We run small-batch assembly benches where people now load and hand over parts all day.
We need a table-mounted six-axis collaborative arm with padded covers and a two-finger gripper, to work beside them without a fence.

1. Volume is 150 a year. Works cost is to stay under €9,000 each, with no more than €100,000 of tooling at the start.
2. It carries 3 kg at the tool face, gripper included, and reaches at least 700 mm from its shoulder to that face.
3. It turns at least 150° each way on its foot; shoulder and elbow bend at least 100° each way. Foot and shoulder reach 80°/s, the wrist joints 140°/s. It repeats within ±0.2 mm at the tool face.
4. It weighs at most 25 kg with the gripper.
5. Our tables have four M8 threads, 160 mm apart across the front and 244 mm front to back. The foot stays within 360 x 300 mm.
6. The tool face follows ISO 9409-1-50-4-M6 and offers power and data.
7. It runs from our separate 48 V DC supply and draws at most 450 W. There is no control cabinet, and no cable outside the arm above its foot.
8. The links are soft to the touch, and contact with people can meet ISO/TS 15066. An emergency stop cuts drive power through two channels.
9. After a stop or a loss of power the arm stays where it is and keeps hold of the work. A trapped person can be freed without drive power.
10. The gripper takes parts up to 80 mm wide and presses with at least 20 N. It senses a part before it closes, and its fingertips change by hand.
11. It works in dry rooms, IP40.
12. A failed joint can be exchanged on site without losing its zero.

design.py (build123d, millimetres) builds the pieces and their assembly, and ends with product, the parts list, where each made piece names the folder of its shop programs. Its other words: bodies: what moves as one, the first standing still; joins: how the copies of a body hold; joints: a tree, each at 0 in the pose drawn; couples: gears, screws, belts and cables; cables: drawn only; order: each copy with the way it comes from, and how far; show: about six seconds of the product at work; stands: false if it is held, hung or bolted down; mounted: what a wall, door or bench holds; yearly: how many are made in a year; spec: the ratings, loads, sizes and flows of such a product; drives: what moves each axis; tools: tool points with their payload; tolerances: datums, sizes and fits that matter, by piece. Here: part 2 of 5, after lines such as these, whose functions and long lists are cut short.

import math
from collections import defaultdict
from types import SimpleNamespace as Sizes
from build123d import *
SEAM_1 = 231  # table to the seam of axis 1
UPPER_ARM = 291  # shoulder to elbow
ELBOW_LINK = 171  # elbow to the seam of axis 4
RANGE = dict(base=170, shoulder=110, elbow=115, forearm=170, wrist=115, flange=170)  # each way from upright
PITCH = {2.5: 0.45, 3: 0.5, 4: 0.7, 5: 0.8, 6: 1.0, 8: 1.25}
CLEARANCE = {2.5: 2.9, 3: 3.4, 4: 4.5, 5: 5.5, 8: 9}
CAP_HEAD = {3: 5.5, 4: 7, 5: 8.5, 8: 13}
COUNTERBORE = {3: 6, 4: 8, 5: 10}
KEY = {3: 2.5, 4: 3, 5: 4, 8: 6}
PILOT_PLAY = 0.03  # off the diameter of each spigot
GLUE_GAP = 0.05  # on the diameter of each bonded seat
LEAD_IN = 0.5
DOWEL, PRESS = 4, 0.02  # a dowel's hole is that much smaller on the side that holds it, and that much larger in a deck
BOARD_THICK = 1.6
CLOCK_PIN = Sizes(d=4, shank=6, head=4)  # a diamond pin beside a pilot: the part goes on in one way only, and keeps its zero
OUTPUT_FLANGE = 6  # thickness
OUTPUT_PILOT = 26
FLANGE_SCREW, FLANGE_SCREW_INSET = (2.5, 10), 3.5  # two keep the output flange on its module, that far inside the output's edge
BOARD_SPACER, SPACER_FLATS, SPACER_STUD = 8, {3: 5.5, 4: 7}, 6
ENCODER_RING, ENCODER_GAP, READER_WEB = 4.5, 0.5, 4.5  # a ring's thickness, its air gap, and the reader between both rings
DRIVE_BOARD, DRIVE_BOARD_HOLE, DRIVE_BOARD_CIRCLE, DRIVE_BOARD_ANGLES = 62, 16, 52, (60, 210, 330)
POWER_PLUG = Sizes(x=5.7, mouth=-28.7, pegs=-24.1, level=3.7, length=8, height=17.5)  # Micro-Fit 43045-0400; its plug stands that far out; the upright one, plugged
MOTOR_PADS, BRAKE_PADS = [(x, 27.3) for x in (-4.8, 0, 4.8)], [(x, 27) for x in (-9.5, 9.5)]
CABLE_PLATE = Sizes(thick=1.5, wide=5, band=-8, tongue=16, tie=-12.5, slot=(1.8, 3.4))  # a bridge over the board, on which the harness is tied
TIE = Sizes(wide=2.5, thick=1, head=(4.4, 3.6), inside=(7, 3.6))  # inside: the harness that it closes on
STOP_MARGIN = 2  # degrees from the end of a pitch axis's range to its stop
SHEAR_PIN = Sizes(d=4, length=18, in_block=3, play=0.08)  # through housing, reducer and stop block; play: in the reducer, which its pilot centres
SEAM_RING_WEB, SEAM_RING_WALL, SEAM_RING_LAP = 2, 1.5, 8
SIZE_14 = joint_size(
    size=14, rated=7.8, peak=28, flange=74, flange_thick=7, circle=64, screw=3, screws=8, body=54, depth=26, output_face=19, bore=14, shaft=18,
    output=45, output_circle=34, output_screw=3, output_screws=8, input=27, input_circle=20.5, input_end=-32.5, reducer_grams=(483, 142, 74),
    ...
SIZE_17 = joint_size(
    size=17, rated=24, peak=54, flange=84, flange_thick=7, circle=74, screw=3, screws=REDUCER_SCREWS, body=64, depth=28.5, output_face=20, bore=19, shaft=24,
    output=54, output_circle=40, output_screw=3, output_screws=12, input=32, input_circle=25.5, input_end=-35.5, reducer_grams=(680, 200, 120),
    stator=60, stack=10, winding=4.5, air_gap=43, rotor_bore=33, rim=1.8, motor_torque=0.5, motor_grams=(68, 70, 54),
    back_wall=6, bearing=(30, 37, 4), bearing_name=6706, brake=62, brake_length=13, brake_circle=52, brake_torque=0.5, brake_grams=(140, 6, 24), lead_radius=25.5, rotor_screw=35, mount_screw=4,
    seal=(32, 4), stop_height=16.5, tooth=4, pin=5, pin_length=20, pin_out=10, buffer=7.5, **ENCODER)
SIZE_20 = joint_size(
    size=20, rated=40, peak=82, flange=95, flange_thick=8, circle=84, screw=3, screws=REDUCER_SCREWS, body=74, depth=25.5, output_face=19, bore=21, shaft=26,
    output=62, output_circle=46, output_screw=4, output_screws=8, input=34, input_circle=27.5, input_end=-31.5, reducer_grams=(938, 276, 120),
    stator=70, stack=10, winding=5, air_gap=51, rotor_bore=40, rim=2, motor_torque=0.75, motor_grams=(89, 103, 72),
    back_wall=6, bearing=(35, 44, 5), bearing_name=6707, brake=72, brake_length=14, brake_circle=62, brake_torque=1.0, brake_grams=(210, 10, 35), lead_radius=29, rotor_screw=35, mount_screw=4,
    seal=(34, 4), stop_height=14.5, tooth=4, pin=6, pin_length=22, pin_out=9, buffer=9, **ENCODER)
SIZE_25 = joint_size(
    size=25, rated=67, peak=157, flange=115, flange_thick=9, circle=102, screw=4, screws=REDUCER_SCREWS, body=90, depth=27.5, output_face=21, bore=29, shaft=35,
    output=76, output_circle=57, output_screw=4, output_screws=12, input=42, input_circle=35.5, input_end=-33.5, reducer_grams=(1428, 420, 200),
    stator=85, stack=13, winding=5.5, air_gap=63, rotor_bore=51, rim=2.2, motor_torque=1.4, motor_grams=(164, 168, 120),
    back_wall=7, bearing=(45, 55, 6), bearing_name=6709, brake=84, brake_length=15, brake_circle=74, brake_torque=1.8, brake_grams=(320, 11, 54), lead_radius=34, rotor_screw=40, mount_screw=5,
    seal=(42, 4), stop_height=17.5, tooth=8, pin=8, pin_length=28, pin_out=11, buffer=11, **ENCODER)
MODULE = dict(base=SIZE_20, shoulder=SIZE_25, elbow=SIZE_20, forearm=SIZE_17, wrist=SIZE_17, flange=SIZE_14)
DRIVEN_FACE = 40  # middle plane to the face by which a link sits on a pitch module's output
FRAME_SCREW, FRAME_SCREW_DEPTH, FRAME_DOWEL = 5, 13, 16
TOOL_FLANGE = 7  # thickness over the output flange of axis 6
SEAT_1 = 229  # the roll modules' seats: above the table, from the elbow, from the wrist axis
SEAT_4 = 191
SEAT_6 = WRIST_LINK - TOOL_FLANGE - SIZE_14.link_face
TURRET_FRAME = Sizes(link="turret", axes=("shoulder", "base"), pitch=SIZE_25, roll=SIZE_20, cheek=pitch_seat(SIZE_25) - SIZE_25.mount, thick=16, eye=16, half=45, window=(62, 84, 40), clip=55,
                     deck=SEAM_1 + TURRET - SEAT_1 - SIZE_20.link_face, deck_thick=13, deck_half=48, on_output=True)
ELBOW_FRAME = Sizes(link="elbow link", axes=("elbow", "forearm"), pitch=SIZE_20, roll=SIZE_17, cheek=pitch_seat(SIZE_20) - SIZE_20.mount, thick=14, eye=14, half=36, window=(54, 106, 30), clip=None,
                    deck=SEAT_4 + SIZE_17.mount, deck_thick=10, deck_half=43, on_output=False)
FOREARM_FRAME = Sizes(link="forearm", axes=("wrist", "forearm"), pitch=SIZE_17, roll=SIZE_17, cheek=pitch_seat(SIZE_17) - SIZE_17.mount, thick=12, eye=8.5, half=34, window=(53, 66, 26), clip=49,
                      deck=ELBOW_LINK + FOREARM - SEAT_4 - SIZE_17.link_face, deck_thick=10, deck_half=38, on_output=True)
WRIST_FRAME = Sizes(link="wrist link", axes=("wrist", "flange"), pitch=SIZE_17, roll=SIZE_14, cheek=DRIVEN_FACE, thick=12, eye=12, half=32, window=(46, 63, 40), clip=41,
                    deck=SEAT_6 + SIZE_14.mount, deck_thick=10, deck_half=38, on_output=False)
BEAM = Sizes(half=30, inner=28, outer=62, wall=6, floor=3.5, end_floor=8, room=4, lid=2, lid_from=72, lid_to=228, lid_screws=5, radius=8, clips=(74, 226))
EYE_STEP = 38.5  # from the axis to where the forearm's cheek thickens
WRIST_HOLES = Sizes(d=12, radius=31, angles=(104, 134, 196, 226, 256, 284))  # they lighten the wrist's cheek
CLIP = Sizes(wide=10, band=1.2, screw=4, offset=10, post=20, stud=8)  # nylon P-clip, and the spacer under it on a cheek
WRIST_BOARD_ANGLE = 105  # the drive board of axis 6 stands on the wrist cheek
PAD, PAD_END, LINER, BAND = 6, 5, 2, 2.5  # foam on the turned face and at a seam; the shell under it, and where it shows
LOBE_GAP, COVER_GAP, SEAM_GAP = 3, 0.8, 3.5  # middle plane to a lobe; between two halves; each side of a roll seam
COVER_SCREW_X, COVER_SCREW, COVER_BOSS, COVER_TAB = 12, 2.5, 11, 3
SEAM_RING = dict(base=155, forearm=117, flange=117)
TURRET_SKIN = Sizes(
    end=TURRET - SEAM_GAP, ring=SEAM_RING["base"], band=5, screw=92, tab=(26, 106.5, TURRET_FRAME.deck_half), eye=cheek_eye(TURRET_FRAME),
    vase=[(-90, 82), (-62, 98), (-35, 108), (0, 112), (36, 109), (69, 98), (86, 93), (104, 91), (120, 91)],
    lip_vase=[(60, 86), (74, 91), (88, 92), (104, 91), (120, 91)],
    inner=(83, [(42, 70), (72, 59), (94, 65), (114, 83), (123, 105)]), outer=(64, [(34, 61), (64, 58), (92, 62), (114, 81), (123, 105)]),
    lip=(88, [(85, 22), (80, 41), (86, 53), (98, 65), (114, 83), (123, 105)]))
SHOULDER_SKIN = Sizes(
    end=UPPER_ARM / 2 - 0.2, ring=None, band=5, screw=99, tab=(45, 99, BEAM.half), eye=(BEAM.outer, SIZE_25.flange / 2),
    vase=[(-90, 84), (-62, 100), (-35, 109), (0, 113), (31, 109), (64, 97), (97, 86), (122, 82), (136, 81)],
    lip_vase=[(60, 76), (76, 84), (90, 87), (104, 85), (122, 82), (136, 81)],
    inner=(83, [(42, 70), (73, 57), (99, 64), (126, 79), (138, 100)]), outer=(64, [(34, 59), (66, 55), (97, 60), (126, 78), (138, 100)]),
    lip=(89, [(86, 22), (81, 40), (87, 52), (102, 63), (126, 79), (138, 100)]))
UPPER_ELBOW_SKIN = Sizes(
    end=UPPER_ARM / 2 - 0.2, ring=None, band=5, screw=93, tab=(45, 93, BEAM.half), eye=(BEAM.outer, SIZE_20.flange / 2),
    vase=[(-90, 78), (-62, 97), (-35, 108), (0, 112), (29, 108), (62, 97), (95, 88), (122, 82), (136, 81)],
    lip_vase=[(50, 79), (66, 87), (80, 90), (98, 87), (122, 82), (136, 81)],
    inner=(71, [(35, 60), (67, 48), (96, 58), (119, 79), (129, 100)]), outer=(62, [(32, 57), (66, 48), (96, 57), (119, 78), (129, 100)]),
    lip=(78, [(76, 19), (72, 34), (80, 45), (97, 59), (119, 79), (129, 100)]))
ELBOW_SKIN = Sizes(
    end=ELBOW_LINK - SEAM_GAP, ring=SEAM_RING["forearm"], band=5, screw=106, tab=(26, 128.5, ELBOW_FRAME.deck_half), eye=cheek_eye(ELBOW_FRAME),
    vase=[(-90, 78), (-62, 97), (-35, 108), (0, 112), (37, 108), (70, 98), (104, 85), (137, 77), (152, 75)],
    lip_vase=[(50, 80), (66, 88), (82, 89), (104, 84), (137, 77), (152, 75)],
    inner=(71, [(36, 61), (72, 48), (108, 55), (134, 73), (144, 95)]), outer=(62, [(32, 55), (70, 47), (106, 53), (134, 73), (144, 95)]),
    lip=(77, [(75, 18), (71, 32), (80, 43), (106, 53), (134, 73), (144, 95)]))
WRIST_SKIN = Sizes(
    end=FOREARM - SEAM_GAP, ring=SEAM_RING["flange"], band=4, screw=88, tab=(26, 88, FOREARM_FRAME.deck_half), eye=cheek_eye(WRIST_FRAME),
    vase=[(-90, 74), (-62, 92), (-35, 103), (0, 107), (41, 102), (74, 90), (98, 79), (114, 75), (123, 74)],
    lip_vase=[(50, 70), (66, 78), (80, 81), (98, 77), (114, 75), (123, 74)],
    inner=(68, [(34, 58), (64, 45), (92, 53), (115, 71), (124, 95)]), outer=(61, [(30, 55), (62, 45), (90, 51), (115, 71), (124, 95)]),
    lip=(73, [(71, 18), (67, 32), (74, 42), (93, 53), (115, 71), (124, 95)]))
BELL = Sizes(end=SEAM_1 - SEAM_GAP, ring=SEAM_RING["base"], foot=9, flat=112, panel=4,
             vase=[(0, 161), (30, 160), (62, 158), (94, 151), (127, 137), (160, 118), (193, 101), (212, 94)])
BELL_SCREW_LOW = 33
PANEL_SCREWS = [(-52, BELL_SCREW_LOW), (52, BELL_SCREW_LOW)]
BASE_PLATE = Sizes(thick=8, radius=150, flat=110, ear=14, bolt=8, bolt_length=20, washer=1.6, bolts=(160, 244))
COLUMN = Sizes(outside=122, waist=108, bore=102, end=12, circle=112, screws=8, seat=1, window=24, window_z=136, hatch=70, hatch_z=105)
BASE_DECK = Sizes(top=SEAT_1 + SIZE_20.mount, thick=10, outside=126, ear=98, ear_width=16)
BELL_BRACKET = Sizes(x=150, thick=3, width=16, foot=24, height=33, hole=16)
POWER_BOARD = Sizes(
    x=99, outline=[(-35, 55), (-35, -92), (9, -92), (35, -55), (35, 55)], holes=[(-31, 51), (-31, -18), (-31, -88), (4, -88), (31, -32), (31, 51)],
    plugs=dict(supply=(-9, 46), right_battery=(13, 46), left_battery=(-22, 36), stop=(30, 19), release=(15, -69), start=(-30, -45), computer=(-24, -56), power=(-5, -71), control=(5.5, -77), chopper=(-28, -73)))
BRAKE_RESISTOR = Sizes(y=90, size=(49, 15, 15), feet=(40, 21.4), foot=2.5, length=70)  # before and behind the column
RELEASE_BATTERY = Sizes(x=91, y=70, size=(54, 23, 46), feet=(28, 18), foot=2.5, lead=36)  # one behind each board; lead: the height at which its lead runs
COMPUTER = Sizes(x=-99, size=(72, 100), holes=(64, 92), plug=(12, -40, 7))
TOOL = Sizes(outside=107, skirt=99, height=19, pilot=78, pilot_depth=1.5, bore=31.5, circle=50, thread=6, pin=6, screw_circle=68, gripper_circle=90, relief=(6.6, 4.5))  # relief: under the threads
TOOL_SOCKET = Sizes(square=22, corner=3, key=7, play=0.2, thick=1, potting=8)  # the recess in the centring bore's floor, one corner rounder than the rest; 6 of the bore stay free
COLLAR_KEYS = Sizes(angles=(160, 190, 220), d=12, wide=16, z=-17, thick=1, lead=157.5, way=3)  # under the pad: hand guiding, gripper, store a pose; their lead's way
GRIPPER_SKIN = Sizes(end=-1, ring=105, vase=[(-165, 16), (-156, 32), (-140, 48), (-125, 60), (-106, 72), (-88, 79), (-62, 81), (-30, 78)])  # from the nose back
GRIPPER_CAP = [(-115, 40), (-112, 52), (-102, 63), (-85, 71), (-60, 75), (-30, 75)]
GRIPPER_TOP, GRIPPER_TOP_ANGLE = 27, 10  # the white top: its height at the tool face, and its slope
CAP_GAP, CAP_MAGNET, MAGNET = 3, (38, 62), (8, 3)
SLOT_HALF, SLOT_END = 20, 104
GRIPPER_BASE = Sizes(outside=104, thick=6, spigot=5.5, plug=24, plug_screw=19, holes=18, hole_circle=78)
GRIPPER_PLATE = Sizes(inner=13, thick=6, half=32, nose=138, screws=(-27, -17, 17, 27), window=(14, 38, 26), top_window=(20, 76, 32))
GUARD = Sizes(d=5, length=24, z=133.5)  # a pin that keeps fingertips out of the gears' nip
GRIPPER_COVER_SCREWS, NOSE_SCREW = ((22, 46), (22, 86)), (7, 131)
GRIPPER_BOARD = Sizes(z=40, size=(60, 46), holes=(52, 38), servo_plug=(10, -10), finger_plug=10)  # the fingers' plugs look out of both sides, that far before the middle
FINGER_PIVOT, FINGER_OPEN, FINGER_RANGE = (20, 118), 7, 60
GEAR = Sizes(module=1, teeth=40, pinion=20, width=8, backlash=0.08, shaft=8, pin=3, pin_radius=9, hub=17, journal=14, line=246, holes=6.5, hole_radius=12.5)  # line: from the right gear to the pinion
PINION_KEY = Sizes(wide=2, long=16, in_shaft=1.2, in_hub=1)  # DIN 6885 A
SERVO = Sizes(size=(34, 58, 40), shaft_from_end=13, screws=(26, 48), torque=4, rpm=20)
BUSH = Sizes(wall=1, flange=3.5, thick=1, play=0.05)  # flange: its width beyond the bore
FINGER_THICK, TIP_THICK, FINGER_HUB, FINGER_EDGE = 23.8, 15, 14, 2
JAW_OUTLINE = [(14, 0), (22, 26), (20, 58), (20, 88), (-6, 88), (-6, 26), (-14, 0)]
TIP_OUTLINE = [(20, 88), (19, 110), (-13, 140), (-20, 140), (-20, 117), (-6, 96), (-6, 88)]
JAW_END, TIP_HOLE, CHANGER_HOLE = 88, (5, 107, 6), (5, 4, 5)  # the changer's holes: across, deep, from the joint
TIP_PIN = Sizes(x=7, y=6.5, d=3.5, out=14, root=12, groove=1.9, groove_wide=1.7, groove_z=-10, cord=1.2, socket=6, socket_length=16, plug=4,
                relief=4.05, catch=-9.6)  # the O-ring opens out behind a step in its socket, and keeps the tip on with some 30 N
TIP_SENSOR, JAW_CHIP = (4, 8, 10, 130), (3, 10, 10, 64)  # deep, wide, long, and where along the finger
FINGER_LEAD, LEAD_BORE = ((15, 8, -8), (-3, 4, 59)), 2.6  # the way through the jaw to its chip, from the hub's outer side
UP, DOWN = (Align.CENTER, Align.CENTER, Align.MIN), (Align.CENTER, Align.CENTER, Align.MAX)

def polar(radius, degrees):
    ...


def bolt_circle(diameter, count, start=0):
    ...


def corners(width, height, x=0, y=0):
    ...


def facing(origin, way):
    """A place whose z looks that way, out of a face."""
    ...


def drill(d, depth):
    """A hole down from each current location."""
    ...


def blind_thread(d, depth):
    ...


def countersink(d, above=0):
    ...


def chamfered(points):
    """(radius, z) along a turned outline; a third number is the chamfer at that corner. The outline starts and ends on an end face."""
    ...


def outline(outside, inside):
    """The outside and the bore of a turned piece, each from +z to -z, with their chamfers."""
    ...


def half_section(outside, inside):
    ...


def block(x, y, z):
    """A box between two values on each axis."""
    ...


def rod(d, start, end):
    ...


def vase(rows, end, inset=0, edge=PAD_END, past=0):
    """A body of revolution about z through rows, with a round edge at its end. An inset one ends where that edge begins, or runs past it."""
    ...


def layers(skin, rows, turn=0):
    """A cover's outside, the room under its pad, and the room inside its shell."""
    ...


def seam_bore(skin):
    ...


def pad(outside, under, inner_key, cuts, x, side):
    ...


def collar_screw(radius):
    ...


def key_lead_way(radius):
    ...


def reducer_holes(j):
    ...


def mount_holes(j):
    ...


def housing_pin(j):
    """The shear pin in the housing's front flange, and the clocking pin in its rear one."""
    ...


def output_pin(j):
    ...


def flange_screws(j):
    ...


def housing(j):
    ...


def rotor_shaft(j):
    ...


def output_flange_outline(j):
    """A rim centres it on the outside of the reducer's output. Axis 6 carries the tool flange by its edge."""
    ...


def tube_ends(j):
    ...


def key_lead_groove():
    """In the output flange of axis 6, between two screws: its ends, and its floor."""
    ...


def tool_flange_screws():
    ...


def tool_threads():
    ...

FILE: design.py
def output_flange(j):
    with BuildPart() as part:
        revolve(half_section(*output_flange_outline(j)), Axis.Z)
        with Locations((0, 0, j.link_face)):
            with Locations(output_holes(j)):
                drill(CLEARANCE[j.output_screw], OUTPUT_FLANGE)
            with Locations(output_pin(j)):
                drill(CLOCK_PIN.d - PRESS, OUTPUT_FLANGE)
            if j.brake:
                with Locations(flange_screws(j)):
                    drill(CLEARANCE[FLANGE_SCREW[0]], OUTPUT_FLANGE)
                    countersink(FLANGE_SCREW[0])
            else:
                with Locations(output_holes(j)):
                    drill(COUNTERBORE[3], 3.5)
                with Locations(tool_flange_screws()):
                    drill(4, OUTPUT_FLANGE)
                with Locations(tool_threads()):
                    drill(*TOOL.relief)
                with Locations(stop_pins("flange")):
                    drill(j.pin - PRESS, OUTPUT_FLANGE)
        if not j.brake:
            (_, end), floor = key_lead_groove()
            with BuildSketch(Plane.XY.offset(floor)):
                SlotCenterPoint((end[0] / 2, end[1] / 2), end, COLLAR_KEYS.way)
            extrude(amount=OUTPUT_FLANGE, mode=Mode.SUBTRACT)
    return part.part


def cable_tube_outline(j):
    """Its far end runs in the bearing of the encoder's reader, and carries the output's ring."""
    (top, end), journal, shoulder = tube_ends(j), (j.journal - 0.01) / 2, j.reader_back + READER_WEB + 0.5
    return outline([(j.tube / 2, top, 0.3), (j.tube / 2, shoulder), (journal, shoulder), (journal, end, 0.3)], [(j.tube_bore / 2, top), (j.tube_bore / 2, end, 0.6)])


def cable_tube(j):
    with BuildPart() as part:
        revolve(half_section(*cable_tube_outline(j)), Axis.Z)
    return part.part


SEAM_ABOVE_SEAT = dict(base=SEAM_1 - SEAT_1, forearm=ELBOW_LINK - SEAT_4, flange=WRIST_SKIN.end + SEAM_GAP - SEAT_6)


def seam_ring_outline(axis):
    j, rim, low = MODULE[axis], SEAM_RING[axis] / 2, SEAM_ABOVE_SEAT[axis] - SEAM_RING_LAP
    top, bore = j.flange_thick + SEAM_RING_WEB, j.body / 2 + 0.1
    return outline([(rim, top, SEAM_RING_WALL), (rim, low, 0.3)], [(bore, top), (bore, j.flange_thick), (rim - SEAM_RING_WALL, j.flange_thick), (rim - SEAM_RING_WALL, low)])


def seam_ring(axis):
    """The bright ring in a roll seam. The reducer's screws hold it."""
    j = MODULE[axis]
    with BuildPart() as part:
        revolve(half_section(*seam_ring_outline(axis)), Axis.Z)
        with Locations([(*p, j.flange_thick + SEAM_RING_WEB) for p in reducer_holes(j)]):
            drill(CLEARANCE[j.screw], SEAM_RING_WEB)
        with Locations((*housing_pin(j), j.flange_thick + SEAM_RING_WEB)):
            drill(CLEARANCE[SHEAR_PIN.d], SEAM_RING_WEB)
    return part.part


def stop_block_holes(j):
    """The block's origin lies under its tooth, and x runs along the reducer's bolt circle."""
    radial, along = reducer_holes(j)[0]
    return [(s * along, radial - j.circle / 2) for s in (-1, 1)]


def stop_block_outline(j):
    first, last = stop_block_holes(j)
    with BuildSketch() as plan:
        SlotArc(Edge.make_three_point_arc(first, (0, 0), last), COUNTERBORE[j.screw] + 3)
    return plan.sketch


def stop_block(j):
    """Two of the reducer's screws hold it down on its shear pin. It takes the drive's peak torque; the controller slows a moving arm before it gets there."""
    with BuildPart() as part:
        extrude(stop_block_outline(j), j.stop_height, dir=(0, 0, 1))
        add([block((s * j.tooth / 2, s * 30), (-15, 15), (j.stop_foot, j.stop_height)) for s in (-1, 1)], mode=Mode.SUBTRACT)
        with Locations([(*p, j.stop_foot) for p in stop_block_holes(j)]):
            CounterBoreHole(CLEARANCE[j.screw] / 2, COUNTERBORE[j.screw] / 2, j.stop_foot - j.stop_screw_seat, j.stop_foot)
        Cylinder((SHEAR_PIN.d + 2 * PRESS) / 2, SHEAR_PIN.in_block + 0.3, align=UP, mode=Mode.SUBTRACT)
    return part.part


def drive_board_holes(turn=0):
    return [polar(DRIVE_BOARD_CIRCLE / 2, angle + turn) for angle in DRIVE_BOARD_ANGLES]


def tie_slots():
    return [(s * (TIE.inside[0] + TIE.thick) / 2, CABLE_PLATE.tie) for s in (-1, 1)]


def make_cable_plate():
    """It stands on two of the drive board's spacers, and passes round the control plugs."""
    p, (x, y) = CABLE_PLATE, drive_board_holes()[-1]
    with BuildPart() as plate:
        with BuildSketch():
            with Locations((0, p.band)):
                Rectangle(2 * x, p.wide)
            with Locations([(s * x, (y + p.band) / 2 - 0.5) for s in (-1, 1)]):
                RectangleRounded(8, p.band - y + p.wide + 1, 2)
            with Locations((0, p.tie)):
                RectangleRounded(p.tongue, 8, 2)
            with Locations([(s * x, y) for s in (-1, 1)]):
                Circle(CLEARANCE[3] / 2, mode=Mode.SUBTRACT)
            with Locations(tie_slots()):
                SlotOverall(p.slot[1] + 1, p.slot[0], rotation=90, mode=Mode.SUBTRACT)
        extrude(amount=p.thick)
    return plate.part


def make_drive_board():
    """Its parts look away from the motor, which is the board's +z."""
    with BuildPart() as board:
        with BuildSketch():
            Circle(DRIVE_BOARD / 2)
            Circle(DRIVE_BOARD_HOLE / 2, mode=Mode.SUBTRACT)
            for places, d in ((drive_board_holes(), 3.2), ([(s * POWER_PLUG.x, POWER_PLUG.pegs) for s in (-1, 1)], 3), (MOTOR_PADS, 1.6)):
                with Locations(places):
                    Circle(d / 2, mode=Mode.SUBTRACT)
        extrude(amount=BOARD_THICK)
    return board.part


def square_board(sizes):
    with BuildPart() as board:
        with BuildSketch():
            Rectangle(*sizes.size)
            with Locations(corners(*sizes.holes)):
                Circle(1.6, mode=Mode.SUBTRACT)
        extrude(amount=BOARD_THICK)
    return board.part


def make_power_board():
    with BuildPart() as board:
        with BuildSketch():
            Polygon(*POWER_BOARD.outline, align=None)
            with Locations(POWER_BOARD.holes):
                Circle(1.6, mode=Mode.SUBTRACT)
        extrude(amount=BOARD_THICK)
    return board.part


def make_gripper_board():
    return square_board(GRIPPER_BOARD)


def make_housing_14():
    return housing(SIZE_14)


def make_housing_17():
    return housing(SIZE_17)


def make_housing_20():
    return housing(SIZE_20)


def make_housing_25():
    return housing(SIZE_25)


def make_rotor_shaft_14():
    return rotor_shaft(SIZE_14)


def make_rotor_shaft_17():
    return rotor_shaft(SIZE_17)


def make_rotor_shaft_20():
    return rotor_shaft(SIZE_20)


def make_rotor_shaft_25():
    return rotor_shaft(SIZE_25)


def make_output_flange_14():
    return output_flange(SIZE_14)


def make_output_flange_17():
    return output_flange(SIZE_17)


def make_output_flange_20():
    return output_flange(SIZE_20)


def make_output_flange_25():
    return output_flange(SIZE_25)


def make_cable_tube_14():
    return cable_tube(SIZE_14)


def make_cable_tube_17():
    return cable_tube(SIZE_17)


def make_cable_tube_20():
    return cable_tube(SIZE_20)


def make_cable_tube_25():
    return cable_tube(SIZE_25)


def make_stop_block_14():
    return stop_block(SIZE_14)


def make_stop_block_17():
    return stop_block(SIZE_17)


def make_stop_block_20():
    return stop_block(SIZE_20)


def make_stop_block_25():
    return stop_block(SIZE_25)


def make_base_seam_ring():
    return seam_ring("base")


def make_forearm_seam_ring():
    return seam_ring("forearm")


def make_flange_seam_ring():
    return seam_ring("flange")


# ================================================================ frames
def stop_angle(j):
    """How far a stop pin stands from the middle of the tooth when its buffer touches."""
    return math.degrees(math.asin((j.tooth + j.buffer) / j.circle))


def stop_pins(axis):
    """On the output's side, in the module's frame with the axis upright."""
    j = MODULE[axis]
    if axis in SEAM_RING:
        return [(-j.circle / 2, 0)]
    return [polar(j.circle / 2, s * (RANGE[axis] + STOP_MARGIN + stop_angle(j))) for s in (-1, 1)]


def output_holes(j):
    return bolt_circle(j.output_circle, j.output_screws)


def cheek_screws(f):
    """Across a cheek's end: its four screws, and the two dowels between them."""
    outer = f.half - 5
    return [-outer, -outer / 3, outer / 3, outer], [-2 * outer / 3, 2 * outer / 3]


def cheek_end(f):
    return f.deck - f.deck_thick


def cheek_outline(f):
    """Flat, with the link along x."""
    with BuildSketch() as plate:
        Circle(f.pitch.flange / 2 + 1)
        Rectangle(cheek_end(f), 2 * f.half, align=(Align.MIN, Align.CENTER))
        fillet([v for v in plate.vertices() if abs(abs(v.Y) - f.half) < 0.01 and v.X < cheek_end(f) - 1], 20)
    return plate.sketch


def cheek_window(f):
    start, end, width = f.window
    with BuildSketch() as window:
        with Locations(((start + end) / 2 + 2, 0)):
            RectangleRounded(end - start, width, 6)
    return window.sketch


def pin_hole(axis, plate_at, on_output):
    """Where the clocking pin of a module's output or housing enters a plate that lies at that place."""
    j, a = MODULE[axis], AXES[axis]
    pin = a.output_at * Pos(output_pin(j)) if on_output else a.housing_at * Pos(housing_pin(j))
    return tuple(round(v, 3) for v in (plate_at.inverse() * pin).position)[:2]


def cheek_pin(f):
    return pin_hole(f.axes[0], flat_across(f.link, f.cheek), f is WRIST_FRAME)


def deck_pin(f):
    return pin_hole(f.axes[1], LINK_END[f.link], f.on_output)


def clip_line(f):
    """Across a cheek, where its clip holds the harness: before the plug that it goes to."""
    return 0 if f is WRIST_FRAME else -POWER_PLUG.x


def clip_screw(f):
    return f.clip, clip_line(f) + CLIP.offset


def wrist_cheek_holes():
    return [polar(WRIST_HOLES.radius, angle) for angle in WRIST_HOLES.angles]


def cheek(f):
    """The plate that carries a pitch module by its back, or, in the wrist link, sits on its output. z = 0 faces the module."""
    j, (screws, dowels) = f.pitch, cheek_screws(f)
    with BuildPart() as plate:
        extrude(cheek_outline(f), f.thick)
        extrude(cheek_window(f), f.thick, mode=Mode.SUBTRACT)
        with BuildSketch():
            if f is WRIST_FRAME:
                Circle(OUTPUT_PILOT / 2)
                with Locations(output_holes(j)):
                    Circle(CLEARANCE[j.output_screw] / 2)
                with Locations([(-x, y) for x, y in stop_pins("wrist")]):
                    Circle((j.pin - PRESS) / 2)
                with Locations(drive_board_holes(WRIST_BOARD_ANGLE)):
                    Circle(3 / 2)
                with Locations(wrist_cheek_holes()):
                    Circle(WRIST_HOLES.d / 2)
            else:
                Circle(j.body / 2)
                with Locations(mount_holes(j)):
                    Circle(CLEARANCE[j.mount_screw] / 2)
            with Locations(cheek_pin(f)):
                Circle((CLOCK_PIN.d + PRESS) / 2)
            if f.clip:
                with Locations(clip_screw(f)):
                    Circle(CLIP.screw / 2)
        extrude(amount=f.thick, mode=Mode.SUBTRACT)
        if f.eye < f.thick:
            add(block((-100, EYE_STEP), (-100, 100), (f.eye, f.thick)), mode=Mode.SUBTRACT)
        with Locations([facing((cheek_end(f), y, f.thick / 2), (1, 0, 0)) for y in screws]):
            blind_thread(FRAME_SCREW, FRAME_SCREW_DEPTH)
        with Locations([facing((cheek_end(f), y, f.thick / 2), (1, 0, 0)) for y in dowels]):
            drill(DOWEL - PRESS, FRAME_DOWEL / 2 + 1)
    return plate.part


def deck_outline(f):
    back = max(f.roll.flange / 2 + 1, f.deck_half + 1)
    with BuildSketch() as plate:
        Circle(back)
        Rectangle(2 * back, 2 * f.deck_half, mode=Mode.INTERSECT)
        with BuildLine():
            Polyline((0, -f.deck_half), (f.cheek - 10, -f.deck_half), (f.cheek + f.thick, -f.half), (f.cheek + f.thick, f.half), (f.cheek - 10, f.deck_half), (0, f.deck_half), close=True)
        make_face()
    return plate.sketch


def deck(f, skin):
    """The plate across a cheek's end that carries a roll module by its back, or sits on its output. z = 0 faces the cheek."""
    j, (screws, dowels), x, (tab_x, tab_z, _) = f.roll, cheek_screws(f), f.cheek + f.thick / 2, skin.tab
    with BuildPart() as plate:
        extrude(deck_outline(f), f.deck_thick)
        with BuildSketch():
            if f.on_output:
                Circle(OUTPUT_PILOT / 2)
                with Locations(output_holes(j)):
                    Circle(CLEARANCE[j.output_screw] / 2)
                with Locations((-j.circle / 2, 0)):
                    Circle((j.pin - PRESS) / 2)
            else:
                Circle(j.body / 2)
                with Locations(mount_holes(j)):
                    Circle(CLEARANCE[j.mount_screw] / 2)
            with Locations([(x, y) for y in dowels], deck_pin(f)):
                Circle((DOWEL + PRESS) / 2)
        extrude(amount=f.deck_thick, mode=Mode.SUBTRACT)
        with Locations([(x, y, f.deck_thick) for y in screws]):
            CounterBoreHole(CLEARANCE[FRAME_SCREW] / 2, 4.5, FRAME_SCREW + 0.3, f.deck_thick)
        with Locations([facing((tab_x, s * f.deck_half, tab_z - cheek_end(f)), (0, s, 0)) for s in (-1, 1)]):
            blind_thread(3, 7)
    return plate.part


def make_turret_cheek():
    return cheek(TURRET_FRAME)


def make_turret_deck():
    return deck(TURRET_FRAME, TURRET_SKIN)


def make_elbow_cheek():
    return cheek(ELBOW_FRAME)


def make_elbow_deck():
    return deck(ELBOW_FRAME, ELBOW_SKIN)


def make_forearm_cheek():
    return cheek(FOREARM_FRAME)


def make_forearm_deck():
    return deck(FOREARM_FRAME, WRIST_SKIN)


def make_wrist_cheek():
    return cheek(WRIST_FRAME)


def make_wrist_deck():
    return deck(WRIST_FRAME, WRIST_SKIN)


BEAM_ENDS = ((0, SIZE_25, "shoulder", -1), (UPPER_ARM, SIZE_20, "elbow", 1))  # along the beam, module, axis, and which way the end looks


def beam_outline(inset=0):
    """Flat, with the shoulder at the origin and the elbow on x. With an inset: the inside of its wall, which keeps clear of the stop pins."""
    with BuildSketch() as plan:
        Rectangle(UPPER_ARM, 2 * (BEAM.half - inset), align=(Align.MIN, Align.CENTER))
        for x, j, _, _ in BEAM_ENDS:
            with Locations((x, 0)):
                Circle((j.circle / 2 - inset) if inset else j.flange / 2)
        fillet([v for v in plan.vertices() if abs(abs(v.Y) - BEAM.half + inset) < 0.01], 25)
    return plan.sketch


def beam_duct():
    with BuildSketch() as duct:
        with Locations(((BEAM.lid_from + BEAM.lid_to) / 2, 0)):
            RectangleRounded(BEAM.lid_to - BEAM.lid_from - 2 * BEAM.radius, 2 * (BEAM.half - BEAM.wall), BEAM.radius + 1)
    return duct.sketch


def lid_holes():
    first, last = BEAM.lid_from + 6, BEAM.lid_to - 6
    return [(first + k * (last - first) / (BEAM.lid_screws - 1), s * (BEAM.half - BEAM.wall / 2)) for k in range(BEAM.lid_screws) for s in (-1, 1)]


BEAM_TAB_SCREWS = (SHOULDER_SKIN.tab[1], UPPER_ARM - UPPER_ELBOW_SKIN.tab[1])
BEAM_CLIPS = [(x, CLIP.offset, DRIVEN_FACE + BEAM.end_floor) for x in BEAM.clips]


def beam_pins():
    return [pin_hole(axis, flat_across("shoulder", 0), True) for _, _, axis, _ in BEAM_ENDS]


def make_upper_arm_beam():
    """A channel that the lid closes to a box. z is the distance from the arm's middle plane."""
    seat_floor = DRIVEN_FACE + BEAM.end_floor
    with BuildPart() as beam:
        extrude(Plane.XY.offset(BEAM.inner) * beam_outline(), BEAM.outer - BEAM.inner)
        add([block((-100, BEAM.lid_from - BEAM.room), (-100, 100), (0, DRIVEN_FACE)), block((BEAM.lid_to + BEAM.room, 400), (-100, 100), (0, DRIVEN_FACE))], mode=Mode.SUBTRACT)
        extrude(Plane.XY.offset(seat_floor) * beam_outline(BEAM.wall), BEAM.outer, mode=Mode.SUBTRACT)
        extrude(Plane.XY.offset(BEAM.inner + BEAM.floor) * beam_duct(), BEAM.outer, mode=Mode.SUBTRACT)
        for x, j, axis, way in BEAM_ENDS:
            with Locations((x, 0, seat_floor)):
                drill(OUTPUT_PILOT, BEAM.end_floor)
                with Locations(output_holes(j)):
                    drill(CLEARANCE[j.output_screw], BEAM.end_floor)
            with Locations([facing((x + way * a, b, DRIVEN_FACE), (0, 0, -1)) for a, b in stop_pins(axis)]):
                drill(j.pin - PRESS, j.pin_length - j.pin_out + 1)
        with Locations([(*p, seat_floor) for p in beam_pins()]):
            drill(CLOCK_PIN.d + PRESS, BEAM.end_floor)
        with Locations([(*p, BEAM.outer) for p in lid_holes()]):
            blind_thread(3, 7)
        with Locations(BEAM_CLIPS):
            blind_thread(CLIP.screw, 7.5)
        with Locations([facing((x, s * BEAM.half, SHOULDER_SKIN.tab[0]), (0, s, 0)) for x in BEAM_TAB_SCREWS for s in (-1, 1)]):
            drill(3, BEAM.wall)
    return beam.part


def make_beam_lid():
    with BuildPart() as lid:
        with BuildSketch():
            with Locations(((BEAM.lid_from + BEAM.lid_to) / 2, 0)):
                RectangleRounded(BEAM.lid_to - BEAM.lid_from, 2 * BEAM.half + 3, 2)
            with Locations(lid_holes()):
                Circle(CLEARANCE[3] / 2, mode=Mode.SUBTRACT)
        extrude(amount=BEAM.lid)
    return lid.part


def base_plate_outline():
    with BuildSketch() as plan:
        Circle(BASE_PLATE.radius)
        Rectangle(2 * BASE_PLATE.radius, 2 * BASE_PLATE.flat, mode=Mode.INTERSECT)
        with Locations([(s * BASE_PLATE.bolts[0] / 2, 0) for s in (-1, 1)]):
            SlotCenterToCenter(BASE_PLATE.bolts[1], 2 * BASE_PLATE.ear, rotation=90)
        fillet([v for v in plan.vertices() if abs(abs(v.Y) - BASE_PLATE.flat) < 0.01 and abs(v.X) < BASE_PLATE.bolts[0] / 2], 10)
        fillet([v for v in plan.vertices() if abs(abs(v.Y) - BASE_PLATE.flat) < 0.01 and abs(abs(v.X) - BASE_PLATE.bolts[0] / 2 - BASE_PLATE.ear) < 0.01], 7)
    return plan.sketch


def base_spacers():
    return [(POWER_BOARD.x + x, y) for x, y in POWER_BOARD.holes] + corners(*COMPUTER.holes, COMPUTER.x)


RESISTOR_PLACES = [Pos(0, s * BRAKE_RESISTOR.y, BASE_PLATE.thick) for s in (-1, 1)]
RESISTOR_FEET = corners(*BRAKE_RESISTOR.feet)[::2]


def resistor_screws():
    return [tuple((at * Pos(*p)).position)[:2] for at in RESISTOR_PLACES for p in RESISTOR_FEET]


BATTERY_PLACES = [Pos(s * RELEASE_BATTERY.x, RELEASE_BATTERY.y, BASE_PLATE.thick) for s in (-1, 1)]
BATTERY_FEET = [(s * RELEASE_BATTERY.feet[0] / 2, RELEASE_BATTERY.feet[1]) for s in (-1, 1)]


def battery_screws():
    return [tuple((at * Pos(*p)).position)[:2] for at in BATTERY_PLACES for p in BATTERY_FEET]


def bracket_places():
    """Under both sides of the bell, and behind both panels."""
    places = [Pos(BELL_BRACKET.x, 0), *[Pos(x, BELL.flat - BELL.panel) * Rot(0, 0, 90) for x, _ in PANEL_SCREWS]]
    return [Rot(0, 0, turn) * Pos(0, 0, BASE_PLATE.thick) * at for turn in (0, 180) for at in places]


BRACKET_HOLES = [(-BELL_BRACKET.hole, y) for y in (-4, 4)]


def bracket_screws():
    return [tuple((at * Pos(*p)).position)[:2] for at in bracket_places() for p in BRACKET_HOLES]


def make_base_plate():
    with BuildPart() as plate:
        extrude(base_plate_outline(), BASE_PLATE.thick)
        with Locations((0, 0, BASE_PLATE.thick)):
            drill(COLUMN.outside, COLUMN.seat)
            with Locations(corners(*BASE_PLATE.bolts)):
                drill(CLEARANCE[BASE_PLATE.bolt], BASE_PLATE.thick)
            with Locations(base_spacers(), bracket_screws(), resistor_screws(), battery_screws()):
                drill(3, BASE_PLATE.thick)
        with Locations([facing((*p, 0), (0, 0, -1)) for p in bolt_circle(COLUMN.circle, COLUMN.screws)]):
            drill(CLEARANCE[FRAME_SCREW], BASE_PLATE.thick)
            countersink(FRAME_SCREW)
    return plate.part


COLUMN_ENDS = (BASE_DECK.top - BASE_DECK.thick + COLUMN.seat, BASE_PLATE.thick - COLUMN.seat)


def column_outline():
    (top, foot), rim = COLUMN_ENDS, (COLUMN.outside - PILOT_PLAY) / 2
    outside = [(rim, top, 0.3), (rim, top - COLUMN.end - 5), (COLUMN.waist / 2, top - COLUMN.end - 5), (COLUMN.waist / 2, foot + COLUMN.end + 5), (rim, foot + COLUMN.end + 5), (rim, foot, 0.3)]
    return outline(outside, [(COLUMN.bore / 2, top), (COLUMN.bore / 2, foot)])

def make_base_column():
    """The harness goes in at its side, and is plugged in through the hatch behind the front panel."""
    with BuildPart() as column:
        revolve(half_section(*column_outline()), Axis.Z)
        with Locations([facing((*p, z), (0, 0, s)) for p in bolt_circle(COLUMN.circle, COLUMN.screws) for z, s in zip(COLUMN_ENDS, (1, -1))]):
            blind_thread(FRAME_SCREW, COLUMN.end)
        with Locations(facing((COLUMN.outside / 2, 0, COLUMN.window_z), (1, 0, 0))):
            drill(COLUMN.window, 15)
        with Locations(facing((0, -COLUMN.waist / 2, COLUMN.hatch_z), (0, -1, 0))):
            drill(COLUMN.hatch, COLUMN.waist / 2)
    return column.part


def base_deck_outline():
    with BuildSketch() as plan:
        Circle(BASE_DECK.outside / 2 + 1)
        Rectangle(2 * BASE_DECK.ear, BASE_DECK.ear_width)
        fillet([v for v in plan.vertices() if abs(abs(v.Y) - BASE_DECK.ear_width / 2) < 0.01 and abs(v.X) < BASE_DECK.ear - 1], 12)
    return plan.sketch


def make_base_deck():
    j = MODULE["base"]
    with BuildPart() as plate:
        extrude(base_deck_outline(), BASE_DECK.thick)
        Cylinder(COLUMN.outside / 2, COLUMN.seat, align=UP, mode=Mode.SUBTRACT)
        with Locations((0, 0, BASE_DECK.thick)):
            drill(j.body, BASE_DECK.thick)
            with Locations(mount_holes(j)):
                drill(CLEARANCE[j.mount_screw], BASE_DECK.thick)
            with Locations(housing_pin(j)):
                drill(CLOCK_PIN.d + PRESS, BASE_DECK.thick)
            with Locations(bolt_circle(COLUMN.circle, COLUMN.screws)):
                drill(CLEARANCE[FRAME_SCREW], BASE_DECK.thick)
        with Locations([facing((s * BASE_DECK.ear, 0, BASE_DECK.thick / 2), (s, 0, 0)) for s in (-1, 1)]):
            blind_thread(3, 8)
    return plate.part


def make_bell_bracket():
    """Its outer corner is the origin; the foot runs toward -x."""
    b = BELL_BRACKET
    with BuildPart() as bracket:
        with BuildSketch(Plane.XZ) as angle:
            Polygon((0, 0), (0, b.height), (-b.thick, b.height), (-b.thick, b.thick), (-b.foot, b.thick), (-b.foot, 0), align=None)
            fillet(angle.vertices().sort_by_distance((0, 0, 0))[0], 2 * b.thick)
            fillet(angle.vertices().sort_by_distance((-b.thick, b.thick, 0))[0], b.thick)
        extrude(amount=b.width / 2, both=True)
        with Locations([(*p, b.thick) for p in BRACKET_HOLES]):
            drill(CLEARANCE[3], b.thick)
        with Locations(facing((0, 0, BELL_SCREW_LOW - BASE_PLATE.thick), (1, 0, 0))):
            drill(3, b.thick)
    return bracket.part


def tool_flange_outline():
    floor = -TOOL_FLANGE - TOOL.pilot_depth
    ledge, hole = TOOL_SOCKET.thick - TOOL_FLANGE, TOOL_SOCKET.square / 2 - 1  # the bore's floor, in which the socket's recess is cut
    inside = [(TOOL.bore / 2, 0, LEAD_IN), (TOOL.bore / 2, ledge), (hole, ledge), (hole, -TOOL_FLANGE), (TOOL.pilot / 2, -TOOL_FLANGE), (TOOL.pilot / 2, floor), (TOOL.skirt / 2, floor), (TOOL.skirt / 2, -TOOL.height)]
    return outline([(TOOL.outside / 2, 0, LEAD_IN), (TOOL.outside / 2, -TOOL.height, LEAD_IN)], inside)


def tool_socket_outline(play=0):
    """One corner is rounder than the rest, so that the socket goes in one way only."""
    with BuildSketch() as plan:
        Rectangle(TOOL_SOCKET.square - play, TOOL_SOCKET.square - play)
        fillet(plan.vertices().sort_by_distance((TOOL_SOCKET.square, TOOL_SOCKET.square, 0))[0], TOOL_SOCKET.key)
        fillet([v for v in plan.vertices() if abs(abs(v.X) - abs(v.Y)) < 0.01], TOOL_SOCKET.corner)
    return plan.sketch


def make_tool_flange():
    with BuildPart() as flange:
        revolve(half_section(*tool_flange_outline()), Axis.Z)
        extrude(tool_socket_outline(), -TOOL_FLANGE, mode=Mode.SUBTRACT)
        with Locations(output_pin(SIZE_14)):
            drill(CLOCK_PIN.d + PRESS, TOOL_FLANGE)
        with Locations(tool_threads(), (0, TOOL.circle / 2)):  # ISO 9409-1-50-4-M6: threads and pin hole
            drill(TOOL.thread, TOOL_FLANGE)
        with Locations(bolt_circle(TOOL.gripper_circle, 4, 45)):
            drill(FRAME_SCREW, TOOL_FLANGE + TOOL.pilot_depth)
        with Locations(tool_flange_screws()):
            CounterBoreHole(CLEARANCE[4] / 2, COUNTERBORE[4] / 2, 4.2, TOOL_FLANGE)
        with Locations(collar_screw(TOOL.outside / 2)):
            drill(3, (TOOL.outside - TOOL.skirt) / 2 + 1)
        with Locations(key_lead_way(TOOL.outside / 2)):
            drill(COLLAR_KEYS.way, (TOOL.outside - TOOL.skirt) / 2 + 1)
    return flange.part


# ================================================================ gripper
# Its covers and cap are drawn with z running from the nose back to the tool face, as the links' are.
def gripper_top(z):
    return GRIPPER_TOP + z * math.tan(math.radians(GRIPPER_TOP_ANGLE))


def on_top(x, z, lift=0):
    """A place on the white top, z from the tool face, looking out of it."""
    return Pos(x, gripper_top(z), -z) * Rot(GRIPPER_TOP_ANGLE - 90, 0, 0) * Pos(0, 0, lift)


def above_top(lift):
    return on_top(0, 0, lift) * block((-150, 150), (-250, 250), (0, 150))


def gripper_parts(side):
    def key(inset):
        with BuildPart() as part:
            add(block((side * (COVER_GAP / 2 - bool(inset)), side * 100), (-100, 100), (-200, 20)))
            add(above_top(-inset), mode=Mode.SUBTRACT)
            with BuildSketch(Plane.YZ):
                with Locations((0, -SLOT_END - 100)):
                    RectangleRounded(2 * (SLOT_HALF + inset), 2 * (100 + inset), 8 + inset)
            extrude(amount=110, both=True, mode=Mode.SUBTRACT)
        return part.part
    return *layers(GRIPPER_SKIN, GRIPPER_SKIN.vase, 90 * side), key(0), key(BAND)


def gripper_pad(side):
    outside, under, _, _, inner_key = gripper_parts(side)
    return pad(outside, under, inner_key, seam_bore(GRIPPER_SKIN), side * COVER_GAP / 2, side)


def gripper_cover_screws(side):
    return [(side * x, z) for x, z in GRIPPER_COVER_SCREWS] + [(side * NOSE_SCREW[0], NOSE_SCREW[1])] * (side < 0)


PLATE_TOP = GRIPPER_PLATE.inner + GRIPPER_PLATE.thick


def gripper_shell(side):
    outside, under, room, key, inner_key = gripper_parts(side)
    screws, magnet = gripper_cover_screws(side), (side * CAP_MAGNET[0], CAP_MAGNET[1])
    bosses = [rod(COVER_BOSS, (x, PLATE_TOP, -z), (x, 70, -z)) for x, z in screws] + [on_top(*magnet) * rod(MAGNET[0] + 4, (0, 0, 1), (0, 0, -5))]
    with BuildPart() as shell:
        add(outside)
        add(key, mode=Mode.INTERSECT)
        add(inner_key.cut(under), mode=Mode.SUBTRACT)
        add((inner_key & room).cut(*bosses), mode=Mode.SUBTRACT)
        add(block((-44, 44), (-PLATE_TOP - 0.5, PLATE_TOP + 0.5), (-SLOT_END - 12, 12 - SLOT_END)), mode=Mode.SUBTRACT)  # the frame and the gears pass here
        add(rod(GRIPPER_SKIN.ring + 3, (0, 0, -14), (0, 0, 5)), mode=Mode.SUBTRACT)
        for x, z in screws:
            add(rod(COVER_BOSS, (x, PLATE_TOP, -z), (x, PLATE_TOP + 4, -z)))
        with Locations([facing((x, PLATE_TOP + BAND, -z), (0, 1, 0)) for x, z in screws]):
            drill(CLEARANCE[3], BAND)
            Cylinder(COUNTERBORE[3] / 2, 50, align=UP, mode=Mode.SUBTRACT)
        with Locations(on_top(*magnet)):
            drill(MAGNET[0] + 0.2, MAGNET[1])
        with Locations(on_top(magnet[0], magnet[1] + 14)):
            drill(4.4, BAND + 1)
    return shell.part


def make_gripper_left_shell():
    return gripper_shell(1)


def make_gripper_left_pad():
    return gripper_pad(1)


def make_gripper_right_shell():
    return gripper_shell(-1)


def make_gripper_right_pad():
    return gripper_pad(-1)


def make_gripper_cap():
    """A dome on a recessed neck, set by two pegs and held by two magnets."""
    dome, neck, room, throat = (vase(GRIPPER_CAP, -1 - inset, inset, 3).rotate(Axis.Z, 180) for inset in (0, CAP_GAP + 1, LINER, CAP_GAP + 1 + LINER))
    magnets = [(s * CAP_MAGNET[0], CAP_MAGNET[1]) for s in (-1, 1)]
    posts = [on_top(x, z + 4) * block((-6, 6), (-12, 12 + 2), (-1, 60)) for x, z in magnets]
    with BuildPart() as cap:
        add(dome & above_top(CAP_GAP))
        add(neck & above_top(0))
        add((room & above_top(CAP_GAP + LINER)).cut(*posts), mode=Mode.SUBTRACT)
        add(throat.cut(*posts), mode=Mode.SUBTRACT)
        add(rod(GRIPPER_SKIN.ring + 3, (0, 0, -20), (0, 0, 5)), mode=Mode.SUBTRACT)
        with Locations([on_top(x, z, MAGNET[1]) for x, z in magnets]):
            drill(MAGNET[0] + 0.2, MAGNET[1])
        with Locations([on_top(x, z + 14, 1) for x, z in magnets]):
            Cylinder(2, BAND + 1, align=DOWN)
    return cap.part


def gripper_base_outline():
    g, pilot = GRIPPER_BASE, (TOOL.bore - PILOT_PLAY) / 2  # ISO 9409-1 centring spigot
    return outline([(g.outside / 2, g.thick, LEAD_IN), (g.outside / 2, 0, LEAD_IN), (pilot, 0), (pilot, -g.spigot, LEAD_IN)], [(g.plug / 2, g.thick, LEAD_IN), (g.plug / 2, -g.spigot)])


def plate_screws():
    return [(x, s * (GRIPPER_PLATE.inner + GRIPPER_PLATE.thick / 2)) for x in GRIPPER_PLATE.screws for s in (-1, 1)]


def make_gripper_base():
    with BuildPart() as disc:
        revolve(half_section(*gripper_base_outline()), Axis.Z)
        with Locations((0, 0, GRIPPER_BASE.thick)):
            with Locations(bolt_circle(TOOL.gripper_circle, 4, 45)):
                drill(CLEARANCE[FRAME_SCREW], GRIPPER_BASE.thick)
            with Locations((0, TOOL.circle / 2)):
                drill(TOOL.pin - PRESS, GRIPPER_BASE.thick)
            with Locations(bolt_circle(GRIPPER_BASE.hole_circle, 4)):
                drill(GRIPPER_BASE.holes, GRIPPER_BASE.thick)
            with Locations((GRIPPER_BASE.plug_screw, 0)):
                drill(3, GRIPPER_BASE.thick)
        with Locations([facing((*p, 0), (0, 0, -1)) for p in plate_screws()]):
            drill(CLEARANCE[3], GRIPPER_BASE.thick)
            countersink(3)
    return disc.part


PINION = [a + b for a, b in zip(FINGER_PIVOT, polar(GEAR.module * (GEAR.teeth + GEAR.pinion) / 2, GEAR.line))]
SERVO_MIDDLE = SERVO.shaft_from_end - SERVO.size[1] / 2  # from its shaft


def gripper_plate_outline(top):
    """Flat: x across the gripper, y from the tool face."""
    p = GRIPPER_PLATE
    with BuildSketch() as plan:
        with Locations((0, GRIPPER_BASE.thick)):
            Rectangle(2 * p.half, (p.nose if top else p.nose - 8) - GRIPPER_BASE.thick, align=(Align.CENTER, Align.MIN))
        fillet(plan.vertices().group_by(Axis.Y)[-1], 12)
    return plan.sketch


def gripper_plate_window(top):
    start, end, width = GRIPPER_PLATE.top_window if top else GRIPPER_PLATE.window
    with BuildSketch() as window:
        with Locations((0, (start + end) / 2)):
            RectangleRounded(width, end - start, 6)
    return window.sketch


def top_plate_threads():
    return [(-x, z) for s in (-1, 1) for x, z in gripper_cover_screws(s)] + corners(*GRIPPER_BOARD.holes, 0, GRIPPER_BOARD.z)


def servo_screws(x=PINION[0], y=PINION[1]):
    return corners(*SERVO.screws, x, y + SERVO_MIDDLE)


def gripper_plate(top):
    p = GRIPPER_PLATE
    with BuildPart() as plate:
        extrude(gripper_plate_outline(top), p.thick)
        extrude(gripper_plate_window(top), p.thick, mode=Mode.SUBTRACT)
        with Locations((0, 0, p.thick)):
            with Locations([(s * FINGER_PIVOT[0], FINGER_PIVOT[1]) for s in (-1, 1)]):
                drill(GEAR.shaft + 2 * BUSH.wall, p.thick)
            with Locations(tuple(PINION)):
                drill(GEAR.journal + 2 * BUSH.wall, p.thick)
            if top:
                with Locations(top_plate_threads()):
                    drill(3, p.thick)
                with Locations((0, GUARD.z)):
                    drill(GUARD.d - PRESS, p.thick)
            else:
                with Locations(servo_screws()):
                    drill(CLEARANCE[3], p.thick)
        with Locations([facing((x, GRIPPER_BASE.thick, p.thick / 2), (0, -1, 0)) for x in p.screws]):
            blind_thread(3, 7.5)
    return plate.part


def make_gripper_top_plate():
    return gripper_plate(True)


def make_gripper_motor_plate():
    return gripper_plate(False)


def involute_gear(teeth):
    """20 degree teeth, with one on x."""
    pitch = GEAR.module * teeth / 2
    base, root, tip = pitch * math.cos(math.radians(20)), pitch - 1.25 * GEAR.module, pitch + GEAR.module

    def half_tooth(r):
        pressure = math.acos(base / max(r, base))
        return math.degrees((math.pi * GEAR.module / 2 - GEAR.backlash) / (2 * pitch) + math.tan(math.radians(20)) - math.radians(20) - math.tan(pressure) + pressure)

    edges = []
    for k in range(teeth):
        a, b = k * 360 / teeth, (k + 1) * 360 / teeth
        rise, fall = ([polar(r, a + s * half_tooth(r)) for r in (root, pitch, tip)] for s in (-1, 1))
        edges += [Edge.make_three_point_arc(*rise), Edge.make_three_point_arc(rise[2], polar(tip, a), fall[2]), Edge.make_three_point_arc(*fall),
                  Edge.make_three_point_arc(fall[0], polar(root, (a + b) / 2), polar(root, b - half_tooth(root)))]
    return Face(Wire(edges))


GEAR_PHASE = 90 / GEAR.teeth  # the pins stand a quarter pitch off a tooth, so that the gear meshes with itself turned over
GEAR_BORE = GEAR.shaft - PRESS
GEAR_HOLES = [polar(GEAR.hole_radius, GEAR_PHASE + side + angle) for side in (0, 180) for angle in (-42, 0, 42)]  # they lighten it


def make_finger_gear():
    with BuildPart() as gear:
        extrude(involute_gear(GEAR.teeth), GEAR.width / 2, both=True)
        Hole(GEAR_BORE / 2)
        with Locations(bolt_circle(2 * GEAR.pin_radius, 2, 90 + GEAR_PHASE)):
            Hole(GEAR.pin / 2)
        with Locations(GEAR_HOLES):
            Hole(GEAR.holes / 2)
    return gear.part


PINION_SHOULDER, PINION_END = GRIPPER_PLATE.inner - BUSH.thick - 0.2, PLATE_TOP - 0.5
PINION_SCREW = facing((-GEAR.hub / 2, 0, (GEAR.width / 2 + PINION_SHOULDER) / 2), (-1, 0, 0))  # M4, opposite the key


def pinion_outline(stock=0):
    """With stock: as it is turned, before its journals and its bore are ground."""
    half = [(GEAR.journal / 2 + stock, PINION_END, LEAD_IN), (GEAR.journal / 2 + stock, PINION_SHOULDER), (GEAR.hub / 2, PINION_SHOULDER), (GEAR.hub / 2, GEAR.width / 2)]
    tip = [(GEAR.module * (GEAR.pinion + 2) / 2, s * GEAR.width / 2) for s in (1, -1)] * bool(stock)
    return outline([*half, *tip, *[(r, -z, *rest) for r, z, *rest in reversed(half)]], [(GEAR.shaft / 2 - stock, s * PINION_END) for s in (1, -1)])


def make_gripper_pinion():
    """It runs in a bush in each plate, so that the servo's shaft gives it torque only. All three gears are case-hardened and greased."""
    with BuildPart() as pinion:
        revolve(half_section(*pinion_outline()), Axis.Z)
        extrude(involute_gear(GEAR.pinion), GEAR.width / 2, both=True)
        Hole(GEAR.shaft / 2)
        add(block((0, GEAR.shaft / 2 + PINION_KEY.in_hub), (-PINION_KEY.wide / 2, PINION_KEY.wide / 2), (-PINION_END, PINION_END)), mode=Mode.SUBTRACT)
        with Locations(PINION_SCREW):
            drill(4, GEAR.hub / 2)
    return pinion.part


# A finger is drawn shut, about its pivot: z along the tool, x outward.
def finger_pins():
    return [(TIP_PIN.x, s * TIP_PIN.y, JAW_END) for s in (-1, 1)]


def finger_body(points, hub=0):
    with BuildPart() as body:
        with BuildSketch(Plane.XZ) as side:
            Polygon(*points, align=None)
            if hub:
                Circle(hub)
            fillet([v for v in side.vertices() if v.Y > 1 and abs(v.Y - JAW_END) > 1], 3)
        extrude(amount=FINGER_THICK / 2, both=True)
        if not hub:  # the tip thins toward its end
            start, end = TIP_OUTLINE[-2][1], TIP_OUTLINE[2][1]
            with BuildSketch(Plane.YZ):
                for s in (-1, 1):
                    Polygon(*[(s * FINGER_THICK / 2, start), (s * FINGER_THICK, start), (s * FINGER_THICK, end + 1), (s * TIP_THICK / 2, end + 1)][::s], align=None)
            extrude(amount=30, both=True, mode=Mode.SUBTRACT)
        rims = [e for e in body.edges() if abs(e.start_point().Y - e.end_point().Y) < TIP_THICK / 2 and abs(e.center().Z - JAW_END) > 0.1 and e.length > 0.1
                and not (e.geom_type == GeomType.LINE and abs(e.tangent_at().Z) < 1e-6 and abs(e.center().Z - TIP_OUTLINE[-2][1]) < 0.1)]
        chamfer(rims, FINGER_EDGE - 0.5)
    return body.part


def make_finger_jaw():
    inner = JAW_OUTLINE[-3][0]
    with BuildPart() as jaw:
        add(finger_body(JAW_OUTLINE, FINGER_HUB))
        add(rod(GEAR.module * (GEAR.teeth + 5), (0, -GEAR.width / 2 - 0.2, 0), (0, GEAR.width / 2 + 0.2, 0)), mode=Mode.SUBTRACT)
        add([rod(d, (0, -20, z), (0, 20, z)) for d, z in ((GEAR.shaft + 0.2, 0), (GEAR.pin, GEAR.pin_radius), (GEAR.pin, -GEAR.pin_radius))], mode=Mode.SUBTRACT)
        with Locations(finger_pins()):
            drill(TIP_PIN.socket + GLUE_GAP, TIP_PIN.socket_length)
        with Locations((TIP_PIN.x, 0, JAW_END)):
            drill(TIP_PIN.plug + 0.2, JAW_END - JAW_CHIP[3])
        add([rod(LEAD_BORE, *[(x, s * y, z + (z > 0)) for x, y, z in FINGER_LEAD]) for s in (-1, 1)], mode=Mode.SUBTRACT)
        deep, wide, long, z = JAW_CHIP
        add(block((inner - 1, inner + deep + 1), (-wide / 2 - 0.1, wide / 2 + 0.1), (z - long / 2 - 0.1, z + long / 2 + 0.1)), mode=Mode.SUBTRACT)
        add(block((inner + deep + 1, TIP_PIN.x + 2), (-TIP_PIN.y - 2, TIP_PIN.y + 2), (z - 4, JAW_END - TIP_PIN.socket_length)), mode=Mode.SUBTRACT)  # room for the wires
        with Locations(facing((inner, 0, JAW_END - CHANGER_HOLE[2]), (-1, 0, 0))):
            drill(*CHANGER_HOLE[:2])
    return jaw.part


def tip_wires():
    """From both locking pins and the signal plug to the sensor."""
    back, z = TIP_OUTLINE[3][0] + TIP_SENSOR[0] + 0.5, TIP_SENSOR[3]
    return [((x - TIP_PIN.d / 2, y, JAW_END + long - 2), (back, y / 3, z - 3)) for (x, y, _), long in zip([*finger_pins(), (TIP_PIN.x, 0, 0)], (TIP_PIN.root, TIP_PIN.root, 7))]


def make_finger_tip():
    (deep, wide, long, z), face = TIP_SENSOR, TIP_OUTLINE[3][0]
    with BuildPart() as tip:
        add(finger_body(TIP_OUTLINE))
        add(rod(TIP_HOLE[2], (TIP_HOLE[0], -20, TIP_HOLE[1]), (TIP_HOLE[0], 20, TIP_HOLE[1])), mode=Mode.SUBTRACT)
        with Locations([facing(p, (0, 0, -1)) for p in finger_pins()]):
            drill(TIP_PIN.d + GLUE_GAP, TIP_PIN.root)
        with Locations(facing((TIP_PIN.x, 0, JAW_END), (0, 0, -1))):
            drill(TIP_PIN.plug + 0.2, 7)
        add(block((face - 1, face + deep + 1), (-wide / 2 - 0.1, wide / 2 + 0.1), (z - long / 2 - 0.1, z + long / 2 + 0.1)), mode=Mode.SUBTRACT)
        add([rod(LEAD_BORE, Vector(start) - (0, 0, 1), end) for start, end in tip_wires()], mode=Mode.SUBTRACT)
        with Locations(facing((TIP_OUTLINE[-1][0], 0, JAW_END + CHANGER_HOLE[2] - 0.5), (-1, 0, 0))):
            drill(*CHANGER_HOLE[:2])
    return tip.part


def locking_pin_outline():
    p, r = TIP_PIN, TIP_PIN.d / 2
    high, low = p.groove_z + p.cord / 2, p.groove_z + p.cord / 2 - p.groove_wide
    groove = [(r, high), (p.groove / 2, high), (p.groove / 2, low), (r, low)]
    return chamfered([(r, p.root, 0.3), *groove, (r, -p.out, 0.8)]), [(0, p.root), (0, -p.out)]


def make_locking_pin():
    with BuildPart() as pin:
        revolve(half_section(*locking_pin_outline()), Axis.Z)
    return pin.part


def pin_socket_outline():
    p = TIP_PIN
    return outline([(p.socket / 2, 0, 0.2), (p.socket / 2, -p.socket_length, 0.3)], [(p.d / 2 + 0.05, 0, 0.4), (p.d / 2 + 0.05, -p.socket_length)])


def make_pin_socket():
    with BuildPart() as socket:
        revolve(half_section(*pin_socket_outline()), Axis.Z)
        with Locations((0, 0, TIP_PIN.catch)):
            drill(TIP_PIN.relief, TIP_PIN.socket_length)
    return socket.part


# ================================================================ bought parts
def screw(kind, d, length):
    with BuildPart() as part:
        if kind == "ISO10642":
            head, top = [(1.12 * d, 0), (d / 2, -0.62 * d)], 0
        elif kind == "ISO7380":
            head, top = [(0.4 * d, 0.55 * d), (0.85 * d, 0.25 * d), (0.95 * d, 0.08 * d), (0.95 * d, 0), (d / 2, 0)], 0.55 * d
        elif kind == "TAPPING":
            head, top = [(1.8, 2.4), (2.75, 1.4), (2.75, 0), (d / 2, 0)], 2.4
        elif kind == "ISO4026":
            head, top = [(d / 2, 0)], 0
        else:
            head, top = [(CAP_HEAD[d] / 2 - 0.1 * d, d), (CAP_HEAD[d] / 2, 0.9 * d), (CAP_HEAD[d] / 2, 0), (d / 2, 0)], d
        point = [(d / 2, 2.3 - length), (0.3, -length)] if kind == "TAPPING" else [(d / 2, -length)]
        revolve(half_section(head + point, [(0, top), (0, -length)]), Axis.Z)
        with BuildSketch(Plane.XY.offset(top)):
            RegularPolygon((KEY[d] if kind == "ISO4762" else 0.55 * d) / 2, 6, major_radius=False)
        extrude(amount=-0.4 * d, mode=Mode.SUBTRACT)
    return part.part


def dowel(d, length):
    with BuildPart() as pin:
        Cylinder(d / 2, length, align=UP)
        chamfer(pin.edges().filter_by(GeomType.CIRCLE), 0.1 * d)
    return pin.part


def diamond_pin(d, shank, head):
    """Its round shank stands on z = 0. Its head bears along x only, so that it clocks a part and leaves the centring to the spigot."""
    r = d / 2
    with BuildPart() as pin:
        with BuildSketch(Plane.XY.offset(shank)):
            Circle(r - PILOT_PLAY / 2)
            Polygon((1.25 * r, 0), (0, 0.75 * r), (-1.25 * r, 0), (0, -0.75 * r), mode=Mode.INTERSECT)
        extrude(amount=head)
        Cylinder(r, shank, align=UP)
        add(dowel(d, shank + head), mode=Mode.INTERSECT)
    return pin.part


def spring_pin(d, length):
    with BuildPart() as pin:
        add(dowel(d, length))
        Hole(0.3 * d)
        add(block((0, d), (-0.1, 0.1), (0, length)), mode=Mode.SUBTRACT)
    return pin.part


def spacer(length, stud=SPACER_STUD, d=3):
    """Male-female; the stud points to -z."""
    with BuildPart() as part:
        Cylinder(0.59 * SPACER_FLATS[d], length, align=UP)
        chamfer(part.edges().filter_by(GeomType.CIRCLE), 0.08 * SPACER_FLATS[d])
        with BuildSketch():
            RegularPolygon(SPACER_FLATS[d] / 2, 6, major_radius=False, rotation=30)
        extrude(amount=length, mode=Mode.INTERSECT)
        with Locations((0, 0, length)):
            drill(d, spacer_depth(length, d))
        Cylinder(d / 2 - 0.65 * PITCH[d], 1.5 * PITCH[d], align=DOWN)  # undercut
        with Locations((0, 0, -1.5 * PITCH[d])):
            Cylinder(d / 2, stud - 1.5 * PITCH[d], align=DOWN)
        chamfer(part.edges().group_by(Axis.Z)[0], 0.6 * PITCH[d])
    return part.part


def spacer_depth(length, d):
    return min(length - 1.5, 2 * d)


def clip_level(bore):
    return bore / 2 + CLIP.band
